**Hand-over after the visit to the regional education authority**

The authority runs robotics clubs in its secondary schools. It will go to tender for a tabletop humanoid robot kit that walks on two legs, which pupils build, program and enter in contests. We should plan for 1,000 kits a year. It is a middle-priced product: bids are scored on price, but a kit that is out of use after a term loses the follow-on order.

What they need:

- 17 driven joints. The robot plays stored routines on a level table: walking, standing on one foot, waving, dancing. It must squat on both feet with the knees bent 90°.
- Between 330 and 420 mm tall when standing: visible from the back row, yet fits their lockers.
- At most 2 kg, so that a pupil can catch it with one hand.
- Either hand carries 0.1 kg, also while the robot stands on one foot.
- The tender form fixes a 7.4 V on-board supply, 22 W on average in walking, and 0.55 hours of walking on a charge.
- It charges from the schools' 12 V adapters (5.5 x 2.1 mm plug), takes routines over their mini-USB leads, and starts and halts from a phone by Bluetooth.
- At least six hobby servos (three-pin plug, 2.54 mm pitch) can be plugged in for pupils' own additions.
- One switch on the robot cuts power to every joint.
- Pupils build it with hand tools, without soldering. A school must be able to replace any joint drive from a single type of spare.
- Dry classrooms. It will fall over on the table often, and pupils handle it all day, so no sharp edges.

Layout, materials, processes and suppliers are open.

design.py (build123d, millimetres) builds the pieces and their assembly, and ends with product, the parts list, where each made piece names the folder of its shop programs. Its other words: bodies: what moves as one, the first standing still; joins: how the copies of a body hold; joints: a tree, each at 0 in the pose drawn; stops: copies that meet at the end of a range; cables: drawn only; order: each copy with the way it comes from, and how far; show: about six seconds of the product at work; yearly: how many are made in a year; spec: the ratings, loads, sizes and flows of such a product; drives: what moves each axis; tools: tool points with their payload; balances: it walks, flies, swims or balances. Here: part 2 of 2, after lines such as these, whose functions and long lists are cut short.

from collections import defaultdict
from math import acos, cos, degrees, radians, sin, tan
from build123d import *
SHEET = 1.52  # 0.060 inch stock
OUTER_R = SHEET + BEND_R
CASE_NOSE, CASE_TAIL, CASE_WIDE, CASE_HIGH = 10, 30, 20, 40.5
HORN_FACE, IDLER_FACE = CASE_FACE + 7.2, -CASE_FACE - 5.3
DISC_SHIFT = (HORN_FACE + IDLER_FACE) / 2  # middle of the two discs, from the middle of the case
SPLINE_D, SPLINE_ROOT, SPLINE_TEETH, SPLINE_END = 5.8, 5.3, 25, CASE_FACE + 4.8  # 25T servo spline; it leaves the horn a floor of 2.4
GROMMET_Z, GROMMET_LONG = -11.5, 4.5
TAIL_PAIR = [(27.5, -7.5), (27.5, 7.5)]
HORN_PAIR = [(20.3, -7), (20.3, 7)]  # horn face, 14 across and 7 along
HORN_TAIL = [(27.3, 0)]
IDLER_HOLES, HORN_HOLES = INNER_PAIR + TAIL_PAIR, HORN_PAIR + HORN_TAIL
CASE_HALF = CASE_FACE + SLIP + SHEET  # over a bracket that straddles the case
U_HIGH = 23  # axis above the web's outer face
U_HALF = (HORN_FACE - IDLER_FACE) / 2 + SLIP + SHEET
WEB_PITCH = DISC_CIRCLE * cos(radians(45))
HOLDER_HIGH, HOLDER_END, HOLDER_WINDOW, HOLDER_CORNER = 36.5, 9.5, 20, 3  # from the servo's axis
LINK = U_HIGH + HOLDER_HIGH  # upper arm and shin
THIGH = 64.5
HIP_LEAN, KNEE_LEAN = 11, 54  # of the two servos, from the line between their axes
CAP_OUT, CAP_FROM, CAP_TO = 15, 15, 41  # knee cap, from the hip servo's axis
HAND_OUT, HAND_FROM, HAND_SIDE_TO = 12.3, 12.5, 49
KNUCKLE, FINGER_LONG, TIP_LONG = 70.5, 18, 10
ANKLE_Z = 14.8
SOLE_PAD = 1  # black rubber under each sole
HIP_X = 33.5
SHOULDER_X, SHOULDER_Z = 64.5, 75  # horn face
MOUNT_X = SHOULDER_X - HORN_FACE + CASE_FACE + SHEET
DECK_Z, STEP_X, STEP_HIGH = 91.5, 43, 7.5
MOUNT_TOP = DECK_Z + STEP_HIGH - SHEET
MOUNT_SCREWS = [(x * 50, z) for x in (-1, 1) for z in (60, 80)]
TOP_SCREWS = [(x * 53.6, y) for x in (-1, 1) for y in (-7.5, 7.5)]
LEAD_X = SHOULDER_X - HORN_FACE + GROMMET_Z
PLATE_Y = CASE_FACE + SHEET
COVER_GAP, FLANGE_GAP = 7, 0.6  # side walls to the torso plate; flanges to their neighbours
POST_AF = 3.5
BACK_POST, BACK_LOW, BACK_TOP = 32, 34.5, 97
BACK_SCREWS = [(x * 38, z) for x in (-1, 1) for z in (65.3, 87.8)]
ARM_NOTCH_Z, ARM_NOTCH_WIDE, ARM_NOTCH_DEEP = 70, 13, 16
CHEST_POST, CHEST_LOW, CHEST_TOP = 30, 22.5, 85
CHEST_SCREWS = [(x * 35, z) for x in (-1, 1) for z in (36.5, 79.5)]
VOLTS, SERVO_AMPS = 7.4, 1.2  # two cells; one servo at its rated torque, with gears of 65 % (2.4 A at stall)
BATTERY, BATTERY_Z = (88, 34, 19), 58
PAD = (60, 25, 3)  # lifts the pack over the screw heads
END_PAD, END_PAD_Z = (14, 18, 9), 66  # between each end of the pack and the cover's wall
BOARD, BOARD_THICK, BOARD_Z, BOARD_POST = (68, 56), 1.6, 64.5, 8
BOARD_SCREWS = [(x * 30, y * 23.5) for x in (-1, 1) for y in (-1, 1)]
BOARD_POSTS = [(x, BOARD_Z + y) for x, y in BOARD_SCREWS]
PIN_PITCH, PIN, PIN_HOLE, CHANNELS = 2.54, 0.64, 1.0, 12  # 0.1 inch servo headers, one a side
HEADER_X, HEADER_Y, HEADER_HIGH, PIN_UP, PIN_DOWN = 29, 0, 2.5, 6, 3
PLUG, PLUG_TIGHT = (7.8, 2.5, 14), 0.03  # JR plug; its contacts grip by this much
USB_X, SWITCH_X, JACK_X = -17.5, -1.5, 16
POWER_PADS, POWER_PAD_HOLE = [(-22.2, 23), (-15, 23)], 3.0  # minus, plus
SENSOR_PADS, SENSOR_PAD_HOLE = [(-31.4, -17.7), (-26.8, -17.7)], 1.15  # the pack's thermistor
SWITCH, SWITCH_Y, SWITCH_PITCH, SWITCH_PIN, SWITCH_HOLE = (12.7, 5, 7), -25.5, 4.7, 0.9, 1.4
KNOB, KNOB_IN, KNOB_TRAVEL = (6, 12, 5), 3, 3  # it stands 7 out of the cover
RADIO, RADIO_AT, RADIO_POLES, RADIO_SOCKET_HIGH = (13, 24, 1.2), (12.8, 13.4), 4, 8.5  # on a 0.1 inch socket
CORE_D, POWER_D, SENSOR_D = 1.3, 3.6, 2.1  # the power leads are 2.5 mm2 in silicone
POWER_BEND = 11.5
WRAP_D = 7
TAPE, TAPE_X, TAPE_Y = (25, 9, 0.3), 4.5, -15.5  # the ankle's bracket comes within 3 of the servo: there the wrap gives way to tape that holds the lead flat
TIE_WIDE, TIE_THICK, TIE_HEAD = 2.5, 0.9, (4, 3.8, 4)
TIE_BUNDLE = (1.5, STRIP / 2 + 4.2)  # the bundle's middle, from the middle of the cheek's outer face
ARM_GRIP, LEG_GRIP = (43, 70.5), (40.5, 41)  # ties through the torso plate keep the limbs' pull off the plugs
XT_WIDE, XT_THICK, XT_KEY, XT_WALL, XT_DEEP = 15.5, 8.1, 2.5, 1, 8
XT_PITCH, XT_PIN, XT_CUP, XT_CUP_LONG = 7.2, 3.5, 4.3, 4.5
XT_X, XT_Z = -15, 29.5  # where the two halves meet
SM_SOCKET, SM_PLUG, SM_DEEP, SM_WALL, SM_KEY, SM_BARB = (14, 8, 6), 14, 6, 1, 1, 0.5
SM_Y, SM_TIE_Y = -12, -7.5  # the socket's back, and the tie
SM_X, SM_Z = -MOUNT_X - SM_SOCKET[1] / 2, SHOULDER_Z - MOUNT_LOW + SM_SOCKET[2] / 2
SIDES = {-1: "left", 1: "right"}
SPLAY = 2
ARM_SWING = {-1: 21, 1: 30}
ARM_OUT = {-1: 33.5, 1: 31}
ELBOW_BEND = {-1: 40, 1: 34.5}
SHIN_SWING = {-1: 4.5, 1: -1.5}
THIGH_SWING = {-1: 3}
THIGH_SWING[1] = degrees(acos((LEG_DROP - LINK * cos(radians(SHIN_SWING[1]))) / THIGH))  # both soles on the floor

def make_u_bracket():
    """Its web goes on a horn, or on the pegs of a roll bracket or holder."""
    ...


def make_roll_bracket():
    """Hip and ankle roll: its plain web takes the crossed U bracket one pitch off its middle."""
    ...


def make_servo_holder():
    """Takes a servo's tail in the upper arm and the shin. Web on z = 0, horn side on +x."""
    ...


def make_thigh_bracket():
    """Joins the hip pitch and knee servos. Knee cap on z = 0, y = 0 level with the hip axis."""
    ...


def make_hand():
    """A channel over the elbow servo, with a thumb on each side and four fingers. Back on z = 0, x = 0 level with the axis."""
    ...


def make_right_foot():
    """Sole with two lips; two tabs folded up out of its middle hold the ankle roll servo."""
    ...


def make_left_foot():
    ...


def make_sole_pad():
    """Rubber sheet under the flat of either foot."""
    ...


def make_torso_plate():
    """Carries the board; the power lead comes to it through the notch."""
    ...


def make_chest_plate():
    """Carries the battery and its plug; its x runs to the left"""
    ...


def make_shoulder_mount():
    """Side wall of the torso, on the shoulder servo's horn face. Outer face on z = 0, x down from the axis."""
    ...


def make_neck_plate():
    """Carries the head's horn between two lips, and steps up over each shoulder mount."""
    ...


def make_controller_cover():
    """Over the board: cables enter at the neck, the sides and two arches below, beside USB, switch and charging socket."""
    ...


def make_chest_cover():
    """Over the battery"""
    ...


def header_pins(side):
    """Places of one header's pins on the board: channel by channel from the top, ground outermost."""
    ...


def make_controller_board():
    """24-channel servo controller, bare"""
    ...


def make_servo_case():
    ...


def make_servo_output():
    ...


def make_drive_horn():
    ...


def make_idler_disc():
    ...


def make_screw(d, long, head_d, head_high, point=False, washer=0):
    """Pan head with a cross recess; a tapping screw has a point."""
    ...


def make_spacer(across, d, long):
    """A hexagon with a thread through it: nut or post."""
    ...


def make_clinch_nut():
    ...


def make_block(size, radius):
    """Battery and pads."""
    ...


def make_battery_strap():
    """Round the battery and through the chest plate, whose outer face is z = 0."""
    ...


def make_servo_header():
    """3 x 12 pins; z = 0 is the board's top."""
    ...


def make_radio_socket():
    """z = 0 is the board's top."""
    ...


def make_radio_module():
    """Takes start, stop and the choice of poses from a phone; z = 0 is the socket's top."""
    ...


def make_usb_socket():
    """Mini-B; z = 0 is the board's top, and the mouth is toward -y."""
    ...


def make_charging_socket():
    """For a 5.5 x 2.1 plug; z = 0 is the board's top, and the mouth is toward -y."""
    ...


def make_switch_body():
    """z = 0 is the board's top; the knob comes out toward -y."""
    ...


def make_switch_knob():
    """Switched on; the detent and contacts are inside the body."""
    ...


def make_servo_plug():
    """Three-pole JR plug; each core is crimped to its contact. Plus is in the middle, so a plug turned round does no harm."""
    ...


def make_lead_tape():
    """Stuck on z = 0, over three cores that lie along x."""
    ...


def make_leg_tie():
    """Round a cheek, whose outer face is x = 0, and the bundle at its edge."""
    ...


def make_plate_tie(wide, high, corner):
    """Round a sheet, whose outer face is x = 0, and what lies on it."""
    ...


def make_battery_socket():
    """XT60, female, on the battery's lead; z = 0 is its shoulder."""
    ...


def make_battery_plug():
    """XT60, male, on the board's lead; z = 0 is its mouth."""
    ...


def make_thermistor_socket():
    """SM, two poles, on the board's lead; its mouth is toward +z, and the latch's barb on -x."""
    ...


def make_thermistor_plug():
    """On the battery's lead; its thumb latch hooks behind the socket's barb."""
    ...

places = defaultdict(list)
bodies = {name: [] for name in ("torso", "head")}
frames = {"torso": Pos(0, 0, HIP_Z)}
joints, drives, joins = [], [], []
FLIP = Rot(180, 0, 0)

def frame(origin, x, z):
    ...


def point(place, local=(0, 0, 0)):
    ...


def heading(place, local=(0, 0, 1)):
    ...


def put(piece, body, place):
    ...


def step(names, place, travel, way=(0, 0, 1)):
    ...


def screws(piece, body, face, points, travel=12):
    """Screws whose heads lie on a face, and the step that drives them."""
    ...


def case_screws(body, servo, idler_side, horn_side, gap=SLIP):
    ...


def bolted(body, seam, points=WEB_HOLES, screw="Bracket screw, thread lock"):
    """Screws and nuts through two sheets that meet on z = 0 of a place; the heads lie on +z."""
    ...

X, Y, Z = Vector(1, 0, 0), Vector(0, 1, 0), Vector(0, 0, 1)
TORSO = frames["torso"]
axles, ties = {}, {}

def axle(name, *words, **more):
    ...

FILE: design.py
def leg(side):
    """Places one leg; gives the groups that are built aside, and the steps that hang it on the torso."""
    word = SIDES[side]
    hip, thigh, shin, ankle, foot = (f"{word} {link}" for link in ("hip", "thigh", "shin", "ankle", "foot"))
    swing, kick = THIGH_SWING[side], SHIN_SWING[side]
    frames[hip] = TORSO * Pos(side * HIP_X, DISC_SHIFT, 0) * Rot(0, -side * SPLAY, 0)
    frames[thigh] = frames[hip] * Pos(0, -WEB_PITCH, -2 * U_HIGH) * Rot(swing, 0, 0)
    frames[shin] = frames[thigh] * Pos(0, 0, -THIGH) * Rot(kick - swing, 0, 0)
    frames[ankle] = frames[shin] * Pos(0, 0, -LINK) * Rot(-kick, 0, 0)
    frames[foot] = frames[ankle] * Pos(0, -WEB_PITCH, -2 * U_HIGH) * Rot(0, side * SPLAY, 0)
    out, inboard = side * X, -side * DISC_SHIFT

    hip_roll_u = frames[hip] * frame((0, 0, -U_HIGH), -Y, Z)
    hip_pitch_u = frames[hip] * frame((0, -WEB_PITCH, -U_HIGH), out, -Z)
    knee_u = frames[shin] * frame((0, 0, -U_HIGH), out, Z)
    holder = frames[shin] * frame((inboard, 0, -U_HIGH), out, -Z)
    ankle_pitch_u = frames[ankle] * frame((0, 0, -U_HIGH), out, Z)
    ankle_roll_u = frames[ankle] * frame((0, -WEB_PITCH, -U_HIGH), Y, -Z)
    hip_lean = frames[thigh] * Rot(HIP_LEAN, 0, 0)

    hip_roll = axle(f"{word} hip roll", "torso", hip, TORSO * frame((side * HIP_X, 0, 0), Z, Y), hip_roll_u)
    hip_pitch = axle(f"{word} hip pitch", thigh, hip, hip_lean * frame((inboard, 0, 0), -Z, out), hip_pitch_u)
    knee = axle(f"{word} knee", thigh, shin, frames[thigh] * Pos(inboard, 0, -THIGH) * Rot(-KNEE_LEAN, 0, 0) * frame((0, 0, 0), Z, out), knee_u)
    ankle_pitch = axle(f"{word} ankle pitch", shin, ankle, frames[shin] * frame((inboard, 0, -LINK), Z, out), ankle_pitch_u)
    ankle_roll = axle(f"{word} ankle roll", foot, ankle, frames[foot] * frame((0, -DISC_SHIFT, 0), out, Y), ankle_roll_u)

    # positive: leg outward, thigh toward +y, knee bent, toes up, outer edge of the sole up
    across = heading(frames[hip], X)
    hip_roll.joint("torso", hip, [0, -side, 0], -10 - SPLAY, 80 - SPLAY, {f"{SIDES[-side]} hip roll": 15, f"{word} shoulder roll": 80})
    hip_pitch.joint(hip, thigh, across, -45 - swing, 90 - swing)
    knee.joint(thigh, shin, heading(frames[hip], -X), min(0, kick - swing), 110 + kick - swing)
    ankle_pitch.joint(shin, ankle, across, kick - 60, kick + 60)
    ankle_roll.joint(ankle, foot, [0, -side, 0], SPLAY - 30, SPLAY + 30)

    hip_steps = [{"put": [put("Roll bracket", hip, hip_roll_u)]}, step([hip_u := put("U bracket", hip, hip_pitch_u)], hip_pitch_u, 10),
                 *bolted(hip, hip_pitch_u * FLIP)]  # heads toward the roll servo's lead
    thigh_steps = [{"put": [put("Thigh bracket", thigh, hip_lean * frame((inboard, CAP_OUT, 0), -X, -Y))]}]
    for servo in (hip_pitch, knee):
        thigh_steps += [step(servo.ready, servo.servo, 40, -X), *case_screws(thigh, servo.servo, TAIL_PAIR, HORN_PAIR)]
    shin_steps = [{"put": [put("U bracket", shin, knee_u)]}, step([shin_holder := put("Servo holder", shin, holder)], holder, 10), *bolted(shin, knee_u),
                  step(ankle_pitch.ready, holder, 40), *case_screws(shin, ankle_pitch.servo, IDLER_HOLES, HORN_HOLES)]
    ankle_steps = [{"put": [put("Roll bracket", ankle, ankle_roll_u)]}, step([put("U bracket", ankle, ankle_pitch_u)], ankle_pitch_u, 10), *bolted(ankle, ankle_pitch_u)]
    sole = frames[foot] * Pos(0, -DISC_SHIFT, -ANKLE_Z)
    plate, pad = put(f"{word.title()} foot", foot, sole), put("Sole pad", foot, sole * (Pos(0, 0, -SOLE_PAD) if side > 0 else Rot(0, 180, 0)))
    tape = put("Lead tape", foot, frames[foot] * Pos(side * TAPE_X, TAPE_Y, CASE_WIDE / 2))
    joins.extend([[pad, plate, "glue"], [tape, ankle_roll.case, "glue"]])
    foot_steps = [{"put": [plate]}, step([pad], TORSO, 10, -Z), step(ankle_roll.ready, TORSO, 30),
                  *case_screws(foot, ankle_roll.servo, IDLER_HOLES, [(x, -side * y) for x, y in HORN_PAIR[:1]] + HORN_TAIL), step([tape], TORSO, 10)]
    groups = [s.group for s in (hip_roll, hip_pitch, knee, ankle_pitch, ankle_roll)]
    groups += [{"group": name, "steps": steps} for name, steps in ((hip, hip_steps), (thigh, thigh_steps), (shin, shin_steps), (ankle, ankle_steps), (foot, foot_steps))]
    groups.append({"group": f"{word} upper leg", "steps": [{"put": [f"@{thigh}"]}, *hip_pitch.forked(hip, frames[hip], Z), *knee.forked(shin, frames[shin], -Z),
                                                           *ankle_pitch.forked(ankle, frames[ankle], -Z)]})
    steps = [{"put": [f"@{foot}"]}, *ankle_roll.forked(f"{word} upper leg", frames[ankle], Z)]
    tied = [(hip, hip_u, hip_pitch_u, U_HALF)] + [(shin, shin_holder, holder, CASE_HALF)] * (side > 0)
    for body, bracket, place, half in tied:
        ties[body] = place * Pos(half, 0, OUTER_R + TIE_WIDE / 2) * (Rot() if side > 0 else FLIP)
        joins.append([band := put("Leg tie", body, ties[body]), bracket, "tie"])
        dressing.append({"put": [band], "in_place": "tied"})
    return groups + [{"group": f"{word} leg", "steps": steps}], hip_roll.forked(f"{word} leg", frames[hip], -Z)


def arm(side):
    """Places one arm; gives the groups that are built aside, and the steps that hang them on the torso."""
    word = SIDES[side]
    shoulder, upper, fore = (f"{word} {link}" for link in ("shoulder", "upper arm", "forearm"))
    swing, lift, bend = ARM_SWING[side], ARM_OUT[side], ELBOW_BEND[side]
    frames[shoulder] = TORSO * Pos(side * SHOULDER_X, 0, SHOULDER_Z) * Rot(-swing, 0, 0)
    frames[upper] = frames[shoulder] * Pos(side * U_HIGH, 0, 0) * Rot(0, -side * lift, 0)
    frames[fore] = frames[upper] * Pos(0, 0, -LINK) * Rot(0, side * bend, 0)
    out = side * X

    shoulder_u = frames[shoulder] * frame((0, 0, 0), Y, out)
    holder = frames[upper] * frame((0, -DISC_SHIFT, -HOLDER_HIGH), Y, Z)
    elbow_u = frames[upper] * frame((0, 0, -HOLDER_HIGH), Y, -Z)
    pitch = axle(f"{word} shoulder pitch", "torso", shoulder, TORSO * frame((side * (SHOULDER_X - HORN_FACE), 0, SHOULDER_Z), -Z, out), shoulder_u, straddled=False)
    roll = axle(f"{word} shoulder roll", upper, shoulder, frames[upper] * frame((0, -DISC_SHIFT, 0), -Z, Y), shoulder_u)
    elbow = axle(f"{word} elbow", fore, upper, frames[fore] * frame((0, -DISC_SHIFT, 0), -Z, Y), elbow_u)

    # positive: arm toward -y, arm and forearm outward
    outward = heading(frames[shoulder], -side * Y)
    pitch.joint("torso", shoulder, [-1, 0, 0], -90 - swing, 90 - swing)
    roll.joint(shoulder, upper, outward, -10 - lift, 160 - lift, {f"{word} shoulder pitch": 55})
    elbow.joint(upper, fore, outward, bend - 90, bend + 90, {f"{word} shoulder roll": 30})

    upper_steps = [{"put": [put("U bracket", upper, elbow_u)]}, step([put("Servo holder", upper, holder)], holder, 10), *bolted(upper, elbow_u),
                   step(roll.ready, holder, 40), *case_screws(upper, roll.servo, IDLER_HOLES, HORN_HOLES)]
    fore_steps = [{"put": [put("Hand", fore, frames[fore] * frame((side * HAND_OUT, -DISC_SHIFT, 0), -Z, -out))]},
                  step(elbow.ready, frames[fore], 30), *case_screws(fore, elbow.servo, TAIL_PAIR, HORN_PAIR)]
    groups = [roll.group, elbow.group, {"group": upper, "steps": upper_steps}, {"group": fore, "steps": fore_steps},
              {"group": f"{word} arm", "steps": [{"put": [f"@{fore}"]}, *elbow.forked(upper, elbow_u, -Z), roll.idler]}]
    return groups, [*pitch.horn_steps, step([put("U bracket", shoulder, shoulder_u)], shoulder_u, 10), *pitch.web_screws(), step([f"@{word} arm"], shoulder_u, 40), *roll.cheek_screws()]


dressing = []
leg_groups, leg_steps = (sum(lists, []) for lists in zip(leg(-1), leg(1)))
arm_groups, arm_steps = (sum(lists, []) for lists in zip(arm(-1), arm(1)))

# Head: its horn is fast on the neck plate, so the output stands still and the case, which is the head, turns
frames["head"] = TORSO * Pos(0, 0, DECK_Z)
head = axle("head yaw", "head", "torso", frames["head"] * frame((0, 0, HORN_FACE), Y, -Z), TORSO, straddled=False)
head.joint("torso", "head", [0, 0, 1], -90, 90)  # no joint has a stop: each range is the controller's limit

# Torso: yoke, then the two plates with their posts
BACK = TORSO * frame((0, -PLATE_Y, 0), X, -Y)  # outer faces of the plates, y up
CHEST = TORSO * frame((0, PLATE_Y, 0), -X, Y)
ON_BOARD = BACK * Pos(0, BOARD_Z, BOARD_POST + BOARD_THICK)
mount_groups = []
for side, word in SIDES.items():
    mount = put("Shoulder mount", "torso", TORSO * frame((side * MOUNT_X, 0, SHOULDER_Z), -Z, -side * X))
    nut_steps = [screws("Clinch nut", "torso", face * Pos(0, 0, -2 * SHEET) * FLIP, [(x, -z) for x, z in MOUNT_SCREWS if x * side * way > 0], 4) for face, way in ((BACK, 1), (CHEST, -1))]
    joins += [[nut, mount, "press"] for pressed in nut_steps for nut in pressed["put"]]
    mount_groups.append({"group": f"{word} mount", "steps": [{"put": [mount]}, *nut_steps]})
yoke_steps = [{"put": [put("Neck plate", "torso", TORSO * Pos(0, 0, DECK_Z - SHEET))]}, *(step([f"@{word} mount"], TORSO, 20, -Z) for word in SIDES.values()),
              *bolted("torso", TORSO * Pos(0, 0, MOUNT_TOP) * FLIP, TOP_SCREWS, "Shoulder screw, thread lock"), step(head.ready, TORSO, 20), *head.web_screws()]
for side, word in SIDES.items():
    pitch = axles[f"{word} shoulder pitch"]
    yoke_steps += [{"put": [pitch.case, pitch.output], "path": [[-side * 5.5, 0, 0], [0, 0, -60]]}, *case_screws("torso", pitch.servo, [], HORN_HOLES, 0)]


def plate_with_posts(piece, face, patterns):
    steps = [{"put": [put(piece, "torso", face * Pos(0, 0, -SHEET))]}]
    for post, screw, points in patterns:
        steps += [screws(post, "torso", face, points), screws(screw, "torso", face * Pos(0, 0, -SHEET) * FLIP, [(x, -y) for x, y in points])]
    return steps


def threaded(piece, place, partner):
    """A tie or strap that goes through its plate while both faces are free; it stays open until its load is there."""
    joins.append([band := put(piece, "torso", place), partner, "tie"])
    return {"put": [band], "in_place": "threaded"}


battery = put("Battery", "torso", CHEST * Pos(0, BATTERY_Z, PAD[2]))
pad = put("Battery pad", "torso", CHEST * Pos(0, BATTERY_Z))
joins.append([pad, "Chest plate-1", "glue"])
back_steps = plate_with_posts("Torso plate", BACK, [("Controller cover post", "Bracket screw, thread lock", BACK_SCREWS), ("Board post", "Torso screw, thread lock", BOARD_POSTS)])
back_steps += [threaded("Bundle tie", BACK * frame((side * x, z, 0), Z, along), "Torso plate-1") for (x, z), along in ((ARM_GRIP, X), (LEG_GRIP, Y)) for side in SIDES]
chest_steps = plate_with_posts("Chest plate", CHEST, [("Chest cover post", "Bracket screw, thread lock", CHEST_SCREWS)])
chest_steps += [step([pad], CHEST, 30), threaded("Battery strap", CHEST * Pos(0, BATTERY_Z), battery),  # the strap is open-ended, and closes by hook and loop
                threaded("Power lead tie", CHEST * frame((-XT_X - XT_DEEP, XT_Z, 0), Z, X), "Chest plate-1")]
hips = [axles[f"{word} hip roll"] for word in SIDES.values()]
torso_steps = [{"put": ["@yoke"]}]
for name, face in (("back plate", BACK), ("chest plate", CHEST)):
    torso_steps += [step([f"@{name}"], face, 20), screws("Torso screw, thread lock", "torso", face, MOUNT_SCREWS)]
for hip_roll in hips:
    torso_steps += [step(hip_roll.ready, TORSO, 45, -Z), *case_screws("torso", hip_roll.servo, IDLER_HOLES, HORN_HOLES, 0)]
torso_steps.append(step([battery], TORSO, BATTERY[0], -X))  # it is plugged in last

# Electrics
board = put("Controller board", "torso", ON_BOARD * Pos(0, 0, -BOARD_THICK))
headers = {side: put("Servo header", "torso", ON_BOARD * Pos(side * HEADER_X, HEADER_Y)) for side in SIDES}
SWITCH_AT, RADIO_BASE = ON_BOARD * Pos(SWITCH_X, SWITCH_Y), ON_BOARD * Pos(RADIO_AT)
switch, knob = put("Switch body", "torso", SWITCH_AT), put("Switch knob", "knob", SWITCH_AT)
joints.append({"name": "power switch", "type": "slide", "on": "torso", "moves": "knob", "at": point(SWITCH_AT), "axis": [1, 0, 0], "range": [0, KNOB_TRAVEL], "holds_by": [switch, knob]})
usb, jack = (put(piece, "torso", ON_BOARD * Pos(x, -BOARD[1] / 2)) for piece, x in (("USB socket", USB_X), ("Charging socket", JACK_X)))
radio_socket, radio = put("Radio socket", "torso", RADIO_BASE), put("Radio module", "torso", RADIO_BASE * Pos(0, 0, RADIO_SOCKET_HIGH))
joins += [[part, board, "solder"] for part in (*headers.values(), radio_socket, switch, usb, jack)] + [[radio, radio_socket, "press"]]
board_steps = [{"put": [board]}, step([*headers.values(), radio_socket], BACK, 10), step([usb, jack, switch, knob], BACK, 10), step([radio], BACK, 10)]
CHANNEL = {"shoulder pitch": 1, "shoulder roll": 3, "elbow": 4, "hip roll": 7, "hip pitch": 8, "knee": 9, "ankle pitch": 10, "ankle roll": 11}
channels = {f"{word} {name}": (side, row) for side, word in SIDES.items() for name, row in CHANNEL.items()} | {"head yaw": (1, 0)}
plugs, plug_steps = {}, []
for name, (side, row) in channels.items():
    plugs[name] = ON_BOARD * Pos(*header_pins(side)[3 * row + 1], HEADER_HIGH) * Rot(0, 0, 90 - side * 90)
    joins.append([plug := put("Servo plug", "torso", plugs[name]), headers[side], "press"])  # its sprung contacts grip the pins
    plug_steps.append(step([plug], BACK, 8))
XT_Y = PLATE_Y + XT_WIDE / 2
XT = TORSO * frame((XT_X, XT_Y, XT_Z), -Y, X)  # the chamfered side is an XT60's minus: it takes the black wire, next to the plate
SM = TORSO * frame((SM_X, SM_Y, SM_Z), Z, Y)
power_socket, power_plug = put("Battery socket", "torso", XT), put("Battery plug", "torso", XT)
sensor_socket, sensor_plug = put("Thermistor socket", "torso", SM), put("Thermistor plug", "torso", SM)
sensor_tie = put("Thermistor tie", "torso", TORSO * frame((SM_X - SM_SOCKET[1] / 2 + SHEET, SM_TIE_Y, SM_Z), X, Y))  # its head lies inside the torso
joins += [[power_plug, power_socket, "press"], [sensor_plug, sensor_socket, "snap"],  # sprung contacts; each half comes on its lead
          ["Power lead tie-1", power_plug, "tie"], [sensor_tie, sensor_socket, "tie"], [sensor_tie, "Shoulder mount-1", "tie"]]
electric_steps = [step(["@controller"], BACK, 40), screws("Torso screw, thread lock", "torso", ON_BOARD, BOARD_SCREWS), *plug_steps,
                  step([sensor_socket], TORSO, 6, -X), {"put": [sensor_tie], "in_place": "tied"}, step([sensor_plug], SM, 8),
                  step([power_plug], XT, 15), {"put": [power_socket], "path": [[-XT_DEEP, 0, 0], [0, 20, 0]]}]
end_pads = [put("End pad", "torso", CHEST * Pos(side * (BATTERY[0] + END_PAD[0]) / 2, END_PAD_Z, COVER_GAP)) for side in SIDES]
joins += [[end_pad, "Chest cover-1", "glue"] for end_pad in end_pads]
cover_groups, cover_steps = [], []
for piece, face, post, points, lining in (("Controller cover", BACK, BACK_POST, BACK_SCREWS, []), ("Chest cover", CHEST, CHEST_POST, CHEST_SCREWS, end_pads)):
    outside = face * Pos(0, 0, post + SHEET)
    shell = put(piece, "torso", outside * Rot(0, 180, 0))
    if lining:
        cover_groups.append({"group": piece, "steps": [{"put": [shell]}, step(lining, face, 20, -Z)]})
    cover_steps += [step([f"@{piece}" if lining else shell], face, 45), screws("Bracket screw, thread lock", "torso", outside, points)]

order = [*leg_groups, *arm_groups, head.group, *mount_groups, {"group": "yoke", "steps": yoke_steps}, {"group": "back plate", "steps": back_steps},
         {"group": "chest plate", "steps": chest_steps}, {"group": "controller", "steps": board_steps}, *cover_groups,
         *torso_steps, *arm_steps, *leg_steps, *electric_steps, *cover_steps, *dressing]

# ---------------------------------------------------------------- cables

WRAP_Y = -PLATE_Y - WRAP_D / 2  # lying on the torso plate
TAPED_Z = (CASE_WIDE + CORE_D) / 2  # lying on the ankle roll servo
# Each wrap bows out toward -y at the ankle or the shoulder, which gives the slack for the joints' whole ranges
# Ways, as (link, outward, y, z) in each link's frame; a pair of numbers is (left, right). "tie": through the link's tie, if it has one.
LEG_WRAP = [("foot", 27, TAPE_Y, 14), ("foot", (33.5, 32), -37, (39, 38)), ("ankle", (37.5, 33), (-47, -40), (10.5, 6)), ("shin", (35, 30.5), (-30, -21), (-35.5, -44)),
            ("shin", "tie", 35.5, -17.5, -27), ("shin", (35.5, 30), -16.5, -9), ("thigh", (35.5, 34.5), (-15, -27), (-52, -50)), ("thigh", (35, 36.5), (-14, -35), (-24, -21)), ("thigh", (31, 34), (-16, -28), (2, 4)),
            ("hip", "tie"), ("hip", 25, -41, -6), ("torso", 48, -44, 13), ("torso", 41, -34, 27),
            *(("torso", LEG_GRIP[0], WRAP_Y, LEG_GRIP[1] + k) for k in (-2, 2))]
ARM_WRAP = [("upper arm", 16.5, 0, -33), ("upper arm", (21.5, 19.5), -15, -27), ("upper arm", (20.5, 18), -31, (-17, -18)), ("shoulder", 37.5, -42, (2.5, -6)), ("shoulder", 26, -45, (0.5, -9)),
            ("shoulder", 16, -43, (-4, -12)), ("torso", 62, -32.8, ARM_NOTCH_Z), ("torso", ARM_GRIP[0] + 2, WRAP_Y - 0.4, ARM_GRIP[1]), ("torso", ARM_GRIP[0] - 1.5, WRAP_Y, ARM_GRIP[1])]
# Each lead: its way from the grommet, and the point at which it goes into the wrap
LEG_LEADS = {
    "ankle roll": ([("foot", (-20, -24), (-13, -12), 1), ("foot", (-23, -29), (-14, -11), 5.5), ("foot", (-20, -24), (-15, -12), 10),
                    *(("foot", TAPE_X + k * TAPE[0] / 2, TAPE_Y, TAPED_Z) for k in (-1.3, -1, 1, 1.25))], 0),
    "ankle pitch": ([("ankle", (-9, -15), -6, -17), ("ankle", (5, -19), -15, -14), ("ankle", (21, -8), -21, (-16, -13)), ("ankle", (31, 16), (-31, -23), (-5, -13)), ("ankle", (37, 29), (-36, -22), (10, -5))], 3),
    "knee": ([("shin", -8, -19, (-10, -13)), ("shin", 7, -24, (-10, -19)), ("shin", 23, -24, (-5, -16)), ("shin", (36, 33), -23, (-2, -9))], 6),
    # both hip leads stay within 18.5 of their axis, and the pitch servo's beside the nuts, until they are out of the fork
    "hip pitch": ([("thigh", -12.5, -7.5, 16.5), ("hip", (-10, -12), -28, -33), ("hip", (4, -5), (-32, -34), (-32, -36)),
                   ("hip", (18, 9), (-33, -34), (-34, -37)), ("hip", (27, 23), -33, (-34, -31))], 9),
    "hip roll": ([("torso", 38, -12.5, -16.8), ("torso", 45.5, -15, -12), ("torso", 48.5, -19.5, 0), ("torso", 48, -24, 10), ("torso", (41, 43), -33, 17)], 12),
}
ARM_LEADS = {
    "elbow": ([("upper arm", 12.5, -12, -43), ("upper arm", 13.5, -5, -HOLDER_HIGH), ("upper arm", 14, 2, -HOLDER_HIGH)], 0),
    "shoulder roll": ([("shoulder", 16, -13.5, 16.5), ("shoulder", 24, -16, 17.5), ("shoulder", 31.5, -26, 11.5), ("shoulder", 37, -36, (6, 1))], 4),
}
NECK = [("torso", 4.5, -25, 98.5), ("torso", 5, -30.5, 94), ("torso", 12, -42, 92)]
SHOULDER_LEAD = [("torso", LEAD_X - 1, -1, 93.5), ("torso", 21, -10, 95.3), ("torso", 13, -18, (98.5, 101.5))] + NECK
HEAD_LEAD = [("head", 5, -20, 40), ("head", 14, -24, 38), ("torso", 20.5, -27, 120), ("torso", 16, -27, 108), ("torso", 10, -26.5, 99), ("torso", 9, -30.5, 93.9),
             ("torso", 2, -42, 92), ("torso", 4, -49, 84), ("torso", 16, -49.5, 86)]  # the loop under the cover pays out as the head turns
ARM_RISE = [("torso", 37.3, -31, 71), ("torso", 37.3, -45, 71)]  # from the wrap's end, past the board's edge
LEG_RISE = [("torso", 39.5, -32, 49), ("torso", 38, -45, 52)]
CORES = ("white plastic", "red plastic", "black plastic")  # signal, plus, ground
FLAT_SIDE = Vector(0, -1, 1)  # the way in which a loose lead's flat side looks


def way(rows, side):
    """(body, point) for each row of a way on one side."""
    stations = []
    for link, *at in rows:
        body = link if link in frames else f"{SIDES[side]} {link}"
        if at[0] == "tie" and body in ties:
            stations.append((body, (ties[body] * Pos(*TIE_BUNDLE)).position))
        else:
            x, y, z = (v[side > 0] if isinstance(v, tuple) else v for v in at[-3:])
            stations.append((body, (frames[body] * Pos(side * x, y, z)).position))
    return stations


def tangents(stations, first=None, last=None):
    legs = [(b[1] - a[1]).normalized() for a, b in zip(stations, stations[1:])]
    return [first or legs[0], *((a + b).normalized() for a, b in zip(legs, legs[1:])), last or legs[-1]]


def widths(directions, start, level):
    """The way across a flat lead at each point, without a twist between neighbours; at the points in level it lies flat."""
    across = [start]
    for k, direction in enumerate(directions):
        flat = direction.cross(Y.cross(direction) if k in level else FLAT_SIDE).normalized()
        across.append(flat if flat.dot(across[-1]) >= 0 else -flat)
    return across[1:]


def cable(d, finish, stations, directions, shifts=None):
    shifts = shifts or [Vector()] * len(stations)
    return {"d": d, "finish": finish, "through": [[body, [round(v, 2) for v in at + shift], [round(v, 3) for v in direction]] for (body, at), direction, shift in zip(stations, directions, shifts)]}


def lead(name, loose, wrapped=(), layer=0, rise=()):
    """Three cores side by side, from a servo's grommet, through the wrap, to its plug on the board."""
    servo, plug = axles[name], plugs[name]
    side, row = channels[name]
    top, contact = ((plug * Pos(0, 0, z)).position for z in (PLUG[2], PIN_UP))
    over = top + (Vector(side * 4.5, -4, 0) if wrapped else Vector(0, -4, 4.5))
    stations = [(servo.case_body, (servo.servo * Pos(-CASE_NOSE - GROMMET_LONG, 0, GROMMET_Z)).position), *loose, *(s for s, _ in wrapped), *rise, *(("torso", at) for at in (over, top))]
    directions = tangents(stations, Vector(heading(servo.servo, -X)), Y)
    inside = range(len(loose) + 1, len(loose) + 1 + len(wrapped))
    for k, (_, direction) in zip(inside, wrapped):
        directions[k] = direction
    on_foot = range(2, len(loose) + 1) if name.endswith("ankle roll") else ()
    across = widths(directions[:-1], Vector(heading(servo.servo, Y)), on_foot)
    across = [v * CORE_D for v in across] + [X * (PIN_PITCH if across[-1].X > 0 else -PIN_PITCH)]
    if across[-1].X * side < 0:
        across = [-v for v in across]
    stack = [directions[k].cross(across[k]) * layer if k in inside else Vector() for k in range(len(stations))]
    stations, directions, across, stack = stations + [("torso", contact)], directions + [Y], across + across[-1:], stack + [Vector()]
    return [cable(CORE_D, finish, stations, directions, [v * (core - 1) + s for v, s in zip(across, stack)]) for core, finish in enumerate(CORES)]


def limb_cables(side, wrap, leads, rise):
    stations = way(wrap, side)
    directions = tangents(stations)
    runs = [cable(WRAP_D, "black plastic", stations, directions)]
    for k, (name, (rows, entry)) in enumerate(leads.items()):
        runs += lead(f"{SIDES[side]} {name}", way(rows, side), list(zip(stations, directions))[entry:], (k - (len(leads) - 1) / 2) * 0.8, way(rise, side))
    return runs


def pair(d, *rows):
    """A black and a red wire on the torso; each row is their middle, their way, and the step from the middle to the red one."""
    stations = [("torso", (TORSO * Pos(at)).position) for at, _, _ in rows]
    return [cable(d, finish, stations, [along.normalized() for _, along, _ in rows], [apart * pole for _, _, apart in rows]) for pole, finish in ((-1, "black rubber"), (1, "red rubber"))]


def under_board(pads):
    """The last row of a pair that is soldered into two pads."""
    (minus, y), (plus, _) = pads
    return ((minus + plus) / 2, -PLATE_Y - BOARD_POST, BOARD_Z + y), -Y, X * (plus - minus) / 2


def power_cables():
    """From the battery to its socket, and from the plug through the torso to the underside of the board."""
    end, bend, close, poles = -BATTERY[0] / 2, POWER_BEND, POWER_D / 2 + 0.1, Y * XT_PITCH / 2
    (x, _, z), _, pads = last = under_board(POWER_PADS)
    cups = XT_X + 2 * XT_DEEP + XT_CUP_LONG
    window, inside = cups + bend + close, bend - PLATE_Y - BOARD_POST
    return (pair(POWER_D, ((end, XT_Y + 1.5, XT_Z + 2 * bend), -X, Y * close), ((end - bend, XT_Y + 0.7, XT_Z + bend), -Z, poles * 0.8), ((end, XT_Y, XT_Z), X, poles),
                 ((XT_X - XT_DEEP - XT_CUP_LONG, XT_Y, XT_Z), X, poles))
            + pair(POWER_D, ((cups, XT_Y, XT_Z), X, poles), ((window, XT_Y - bend - close, XT_Z), -Y, (X - Y) * close + poles), ((window, inside + bend, XT_Z), -Y, X * close),
                   ((window, inside, XT_Z + bend), Z, X * close), (((window + x) / 2, inside, (XT_Z + z) / 2), -X, Z * close), ((x, inside, z - bend), Z, pads), last))


def sensor_cables():
    """From the battery's thermistor round the chest plate's edge to its plug, and from the socket under the cover's wall to the board."""
    close, flat = SENSOR_D / 2 + 0.1, -PLATE_Y - SENSOR_D / 2 - 0.2
    (x, _, z), _, pads = last = under_board(SENSOR_PADS)
    return (pair(SENSOR_D, ((-BATTERY[0] / 2, PLATE_Y + 5, 59.5), -X, Z * close), ((-55, PLATE_Y + 4.3, 56.5), -X - Z * 0.7, (Z * 0.8 - X * 0.6) * close),
                 ((SM_X, PLATE_Y + 1, 46), -Z - Y * 0.5, -X * close), ((SM_X, SM_Y + SM_SOCKET[0] - SM_DEEP + SM_PLUG, SM_Z), -Y, -X * close))
            + pair(SENSOR_D, ((SM_X, SM_Y, SM_Z), -Y, -X * close), ((SM_X - 2, -22, 46), Z - Y * 0.4, -X * close), ((-54, flat - 1, 54), X, Z * close),
                   ((x - 10, flat, z + 4), X - Z * 0.35, (X * 0.35 + Z) * close), last))


# Rails: battery 7.4 V (6.6 to 8.4), 44 A at most, by the XT60 pair, leads of 2.5 mm2, a 30 A fuse and the 60 A MOSFET that the slide switch drives, to
#   VSERVO 7.4 V: 3 A in walking, 20 A with all 17 servos at rated torque, 41 A for the moment that all start together;
#   +3V3 from the AMS1117, fed by VSERVO or by USB, so that poses load with the drives off: 0.07 A for microcontroller, flash and radio, 0.17 A with the buzzer.
# Each servo (2.4 A at stall, which it then cuts itself) has its driver and potentiometer inside, and one three-core lead to its row in CHANNEL on header J1 (left) or J2 (right),
# whose middle pin takes VSERVO through a resettable fuse that holds 3.5 A, and 2.6 A at 60 C: it opens on a shorted lead, and never on a servo's peak.
# The charging socket takes 9 to 16 V through a diode to an LTC4002, which charges at 1 A to 8.4 V ahead of the MOSFET, ends the charge, and reads the
# pack's thermistor by the SM pair; the pack's protection circuit balances its two cells and opens on a short ahead of the fuse.
# The radio module on J6 starts, chooses and halts the stored poses. There are no brakes, fans or outside sensors.
# The slide switch is the stop: it cuts VSERVO, and the robot sags.
# Leads are 320 long, 450 from knee to foot and on every spare; what is over lies folded under the cover and is left out
cables = power_cables() + sensor_cables() + lead("head yaw", way(HEAD_LEAD, 1))
for side, word in SIDES.items():
    cables += limb_cables(side, LEG_WRAP, LEG_LEADS, LEG_RISE) + limb_cables(side, ARM_WRAP, ARM_LEADS, ARM_RISE) + lead(f"{word} shoulder pitch", way(SHOULDER_LEAD, side))


# ---------------------------------------------------------------- show

# Stances, as (carrying ankle, carrying hip, free hip, free knee's lift). The legs sway until the weight lies over one sole;
# as the other foot rises the torso leans on over it, which keeps the weight 30 inside the sole and eases the carrying hip.
SWAY, STEP, LEG_OUT = (11, -11, 11, 0), (15, -4, 8, 45), (16, -1, 12, 15)


def pose(seconds, head_turn=0, on=None, stance=SWAY, **arms):
    """All 17 axes. on: the foot that carries. Arms as (pitch, roll, elbow)."""
    move = {"head yaw": head_turn}
    carrying_ankle, carrying_hip, free_hip, lift = stance
    for word in SIDES.values():
        ankle, hip, up = (0, 0, 0) if on is None else (carrying_ankle, carrying_hip, 0) if word == on else (-free_hip, free_hip, lift)
        move |= {f"{word} hip roll": hip, f"{word} hip pitch": up, f"{word} knee": 1.7 * up, f"{word} ankle pitch": 0.7 * up, f"{word} ankle roll": ankle}
        move |= dict(zip((f"{word} shoulder pitch", f"{word} shoulder roll", f"{word} elbow"), arms.get(f"{word}_arm", (0, 0, 0))))
    return {"move": move, "seconds": seconds}


show = [pose(0.4, 0, "right"), pose(0.7, 40, "right", STEP, left_arm=(35, 0, 0), right_arm=(-65, 10, 0)), pose(0.5, 0, "right", right_arm=(0, 10, 0)),
        pose(0.6, 0, "left"), pose(0.7, -40, "left", STEP, left_arm=(-60, 10, 0), right_arm=(25, 0, 0)),
        pose(0.7, -70, "left", LEG_OUT, left_arm=(-20, 100, 80), right_arm=(-30, 0, 0)), pose(0.5, 0, "left", left_arm=(-20, 55, 110), right_arm=(-30, 55, 110)),
        pose(0.6, 0, "right", left_arm=(-20, 55, 110), right_arm=(-30, 55, 110)), pose(0.7, 70, "right", LEG_OUT, left_arm=(-20, 0, 0), right_arm=(-30, 100, 80)),
        pose(0.5, 0, "right", right_arm=(0, 30, 0)), pose(0.5)]


def copies(piece, shape):
    return [place * shape for place in places[piece]]


def made(folder):
    return {"folder": folder, "material": "aluminium 5052-H32", "finish": "white paint"}


def thread(d, pitch, start, end, male=False):
    return {"male": male, "d": d, "pitch": pitch, "from": list(start), "to": list(end)}


SERVO = "digital servo 7.4 V 1.67 N m, cuts its own motor current at stall, metal gears 310:1, two ball bearings, potentiometer encoder"
CABLE_TIE = {"bought": "cable tie 2.5 x 100", "material": "PA6", "finish": "black plastic", "grams": 0.25, "flexible": True}
RELEASABLE_TIE = CABLE_TIE | {"bought": "releasable cable tie 2.5 x 100"}
SLIDE_SWITCH = "slide switch SPDT with detent, right angle, 30 V 0.5 A"

if __name__ == "__main__":
    assembly = Compound(children=[
        *copies("Torso plate", make_torso_plate()),  # Torso plate
        *copies("Chest plate", make_chest_plate()),  # Chest plate
        *copies("Shoulder mount", make_shoulder_mount()),  # Shoulder mount
        *copies("Neck plate", make_neck_plate()),  # Neck plate
        *copies("Controller cover", make_controller_cover()),  # Controller cover
        *copies("Chest cover", make_chest_cover()),  # Chest cover
        *copies("U bracket", make_u_bracket()),  # U bracket
        *copies("Roll bracket", make_roll_bracket()),  # Roll bracket
        *copies("Servo holder", make_servo_holder()),  # Servo holder
        *copies("Thigh bracket", make_thigh_bracket()),  # Thigh bracket
        *copies("Hand", make_hand()),  # Hand
        *copies("Left foot", make_left_foot()),  # Left foot
        *copies("Right foot", make_right_foot()),  # Right foot
        *copies("Sole pad", make_sole_pad()),  # Sole pad
        *copies("Controller board", make_controller_board()),  # Controller board
        *copies("Servo case", make_servo_case()),  # Servo case
        *copies("Servo output", make_servo_output()),  # Servo output
        *copies("Drive horn", make_drive_horn()),  # Drive horn
        *copies("Idler disc", make_idler_disc()),  # Idler disc
        *copies("Horn screw, thread lock", make_screw(3, 8, 5.6, 2.4)),  # Horn screw, thread lock
        *copies("Idler screw", make_screw(2.6, 6, 5, 2.1, point=True, washer=7)),  # Idler screw
        *copies("Tapping screw", make_screw(2, 6, 3.8, 1.66, point=True)),  # Tapping screw
        *copies("Bracket screw, thread lock", make_screw(2, 6, 4, 1.6)),  # Bracket screw, thread lock
        *copies("Shoulder screw, thread lock", make_screw(2, 8, 4, 1.6)),  # Shoulder screw, thread lock
        *copies("Torso screw, thread lock", make_screw(3, 5, 5.6, 2.4)),  # Torso screw, thread lock
        *copies("Nut", make_spacer(4, 2, 1.6)),  # Nut
        *copies("Clinch nut", make_clinch_nut()),  # Clinch nut
        *copies("Controller cover post", make_spacer(POST_AF, 2, BACK_POST)),  # Controller cover post
        *copies("Chest cover post", make_spacer(POST_AF, 2, CHEST_POST)),  # Chest cover post
        *copies("Board post", make_spacer(5.5, 3, BOARD_POST)),  # Board post
        *copies("Servo header", make_servo_header()),  # Servo header
        *copies("Servo plug", make_servo_plug()),  # Servo plug
        *copies("Radio socket", make_radio_socket()),  # Radio socket
        *copies("Radio module", make_radio_module()),  # Radio module
        *copies("USB socket", make_usb_socket()),  # USB socket
        *copies("Charging socket", make_charging_socket()),  # Charging socket
        *copies("Switch body", make_switch_body()),  # Switch body

        *copies("Switch knob", make_switch_knob()),  # Switch knob
        *copies("Battery", make_block(BATTERY, 3)),  # Battery
        *copies("Battery pad", make_block(PAD, 3)),  # Battery pad
        *copies("End pad", make_block(END_PAD, 1)),  # End pad
        *copies("Battery strap", make_battery_strap()),  # Battery strap
        *copies("Battery socket", make_battery_socket()),  # Battery socket
        *copies("Battery plug", make_battery_plug()),  # Battery plug
        *copies("Thermistor socket", make_thermistor_socket()),  # Thermistor socket
        *copies("Thermistor plug", make_thermistor_plug()),  # Thermistor plug
        *copies("Lead tape", make_lead_tape()),  # Lead tape
        *copies("Leg tie", make_leg_tie()),  # Leg tie
        *copies("Bundle tie", make_plate_tie(WRAP_D, WRAP_D, WRAP_D / 2 * (1 - tan(radians(22.5))))),  # Bundle tie
        *copies("Power lead tie", make_plate_tie(XT_THICK, XT_WIDE, 0)),  # Power lead tie
        *copies("Thermistor tie", make_plate_tie(SM_SOCKET[2], SM_SOCKET[1], 0)),  # Thermistor tie
    ])

product = {
    "name": "17-axis servo biped humanoid robot kit",
    "yearly": 1000,
    "pieces": {
        "Torso plate": made("torso_plate"),
        "Chest plate": made("chest_plate"),
        "Shoulder mount": made("shoulder_mount"),
        "Neck plate": made("neck_plate"),
        "Controller cover": made("controller_cover"),
        "Chest cover": made("chest_cover"),
        "U bracket": made("u_bracket"),
        "Roll bracket": made("roll_bracket"),
        "Servo holder": made("servo_holder"),
        "Thigh bracket": made("thigh_bracket"),
        "Hand": made("hand"),
        "Left foot": made("left_foot"),
        "Right foot": made("right_foot"),
        "Sole pad": {"folder": "sole_pad", "material": "rubber", "finish": "black rubber"},
        "Controller board": {"folder": "controller_board", "material": "FR4", "finish": "green plastic"},
        "Servo case": {"bought": SERVO, "material": "PA6-GF30", "finish": "black plastic", "grams": 54},
        "Servo output": {"bought": SERVO, "material": "brass C360", "finish": "brass", "grams": 2.2, "threads": [thread(3, 0.5, (0, 0, SPLINE_END), (0, 0, SPLINE_END - 7))]},
        "Drive horn": {"bought": "round servo horn 25T, 20 mm", "material": "PA6-GF30", "finish": "black plastic", "grams": 1.5},
        "Idler disc": {"bought": "servo idler disc, 20 mm", "material": "acetal (POM)", "finish": "black plastic", "grams": 1.4},
        "Horn screw, thread lock": {"bought": "ISO7045 M3x8", "finish": "blackened steel"},
        "Idler screw": {"bought": "washer-head tapping screw 2.6x6, cross recess", "material": "steel", "finish": "nickel", "grams": 0.5, "threads": [thread(2.6, -1.1, (0, 0, 0), (0, 0, -6), True)]},
        "Tapping screw": {"bought": "TAPPING 2x6", "finish": "nickel"},
        "Bracket screw, thread lock": {"bought": "ISO7045 M2x6", "finish": "nickel"},
        "Shoulder screw, thread lock": {"bought": "ISO7045 M2x8", "finish": "nickel"},
        "Torso screw, thread lock": {"bought": "ISO7045 M3x5", "finish": "nickel"},
        "Nut": {"bought": "ISO4032 M2", "finish": "nickel"},
        "Clinch nut": {"bought": "CLINCH M3", "finish": "zinc steel"},
        "Controller cover post": {"bought": "brass hexagon spacer M2x32", "material": "brass C360", "finish": "brass", "grams": 2.1, "threads": [thread(2, 0.4, (0, 0, 0), (0, 0, BACK_POST))]},
        "Chest cover post": {"bought": "brass hexagon spacer M2x30", "material": "brass C360", "finish": "brass", "grams": 2.0, "threads": [thread(2, 0.4, (0, 0, 0), (0, 0, CHEST_POST))]},
        "Board post": {"bought": "brass hexagon spacer M3x8", "material": "brass C360", "finish": "brass", "grams": 1.3, "threads": [thread(3, 0.5, (0, 0, 0), (0, 0, BOARD_POST))]},
        "Servo header": {"bought": "pin header 3 x 12, 2.54 mm, 3 A a pin", "material": "PBT-GF30", "finish": "black plastic", "grams": 2.5},
        "Servo plug": {"bought": "JR servo plug, 3 poles, 2.54 mm, 3 A", "material": "PBT-GF30", "finish": "black plastic", "grams": 0.5},
        "Radio socket": {"bought": "pin socket 1 x 4, 2.54 mm", "material": "PBT-GF30", "finish": "black plastic", "grams": 0.4},
        "Radio module": {"bought": "Bluetooth serial module 3.3 V 20 mA, 4 pins: VCC, GND, TXD, RXD", "material": "FR4", "finish": "blue plastic", "grams": 2},
        "USB socket": {"bought": "mini-USB B socket, surface mount", "material": "steel", "finish": "nickel", "grams": 1},
        "Charging socket": {"bought": "DC socket for 5.5 x 2.1 mm plug, surface mount, 16 V 2 A", "material": "PBT-GF30", "finish": "black plastic", "grams": 2},
        "Switch body": {"bought": SLIDE_SWITCH, "material": "steel", "finish": "nickel", "grams": 1.3},
        "Switch knob": {"bought": SLIDE_SWITCH, "material": "acetal (POM)", "finish": "black plastic", "grams": 0.5},
        "Battery": {"bought": "lithium polymer battery 2S 7.4 V 2.2 Ah 20C, with balancing protection circuit and 10 k thermistor", "finish": "blue plastic", "grams": 115},
        "Battery pad": {"bought": "self-adhesive foam pad 60 x 25 x 3", "material": "foam", "finish": "black rubber", "grams": 0.7},
        "End pad": {"bought": "self-adhesive EVA foam block 14 x 18 x 9", "material": "foam", "finish": "black rubber", "grams": 0.3},
        "Battery strap": {"bought": "hook-and-loop strap 20 x 150", "material": "fabric", "finish": "black fabric", "grams": 2},
        "Battery socket": {"bought": "XT60 socket, two poles, keyed, 30 A, 60 A peak", "material": "PA6", "finish": "yellow plastic", "grams": 3.4},
        "Battery plug": {"bought": "XT60 plug, two poles, keyed, 30 A, 60 A peak", "material": "PA6", "finish": "yellow plastic", "grams": 3.4},
        "Thermistor socket": {"bought": "JST SM socket, two poles, keyed, 3 A", "material": "PA6", "finish": "black plastic", "grams": 0.7},
        "Thermistor plug": {"bought": "JST SM plug, two poles, keyed, 3 A", "material": "PA6", "finish": "black plastic", "grams": 0.6},
        "Lead tape": {"bought": "self-adhesive cloth harness tape 9 x 25", "material": "fabric", "finish": "black fabric", "grams": 0.1},
        "Leg tie": CABLE_TIE,
        "Bundle tie": RELEASABLE_TIE,
        "Power lead tie": RELEASABLE_TIE,
        "Thermistor tie": CABLE_TIE,
    },
    "bodies": bodies,
    "joints": joints,
    "drives": drives,
    "stops": [{"joint": "power switch", "at": at, "between": [knob, switch]} for at in (0, KNOB_TRAVEL)],
    "joins": joins,
    "order": order,
    "cables": cables,
    "balances": True,  # by stored poses that keep its weight over a sole; it has no sensor for it
    "tools": [{"on": f"Hand-{k + 1}", "at": point(place, (KNUCKLE - 2, 0, SHEET)), "payload_kg": 0.1} for k, place in enumerate(places["Hand"])],
    "show": show,
    "spec": {"grams": 1700, "size": [None, None, 376], "volts": VOLTS, "watts": 22, "run_hours": 0.55},  # mass, power in walking and running time are estimates
}
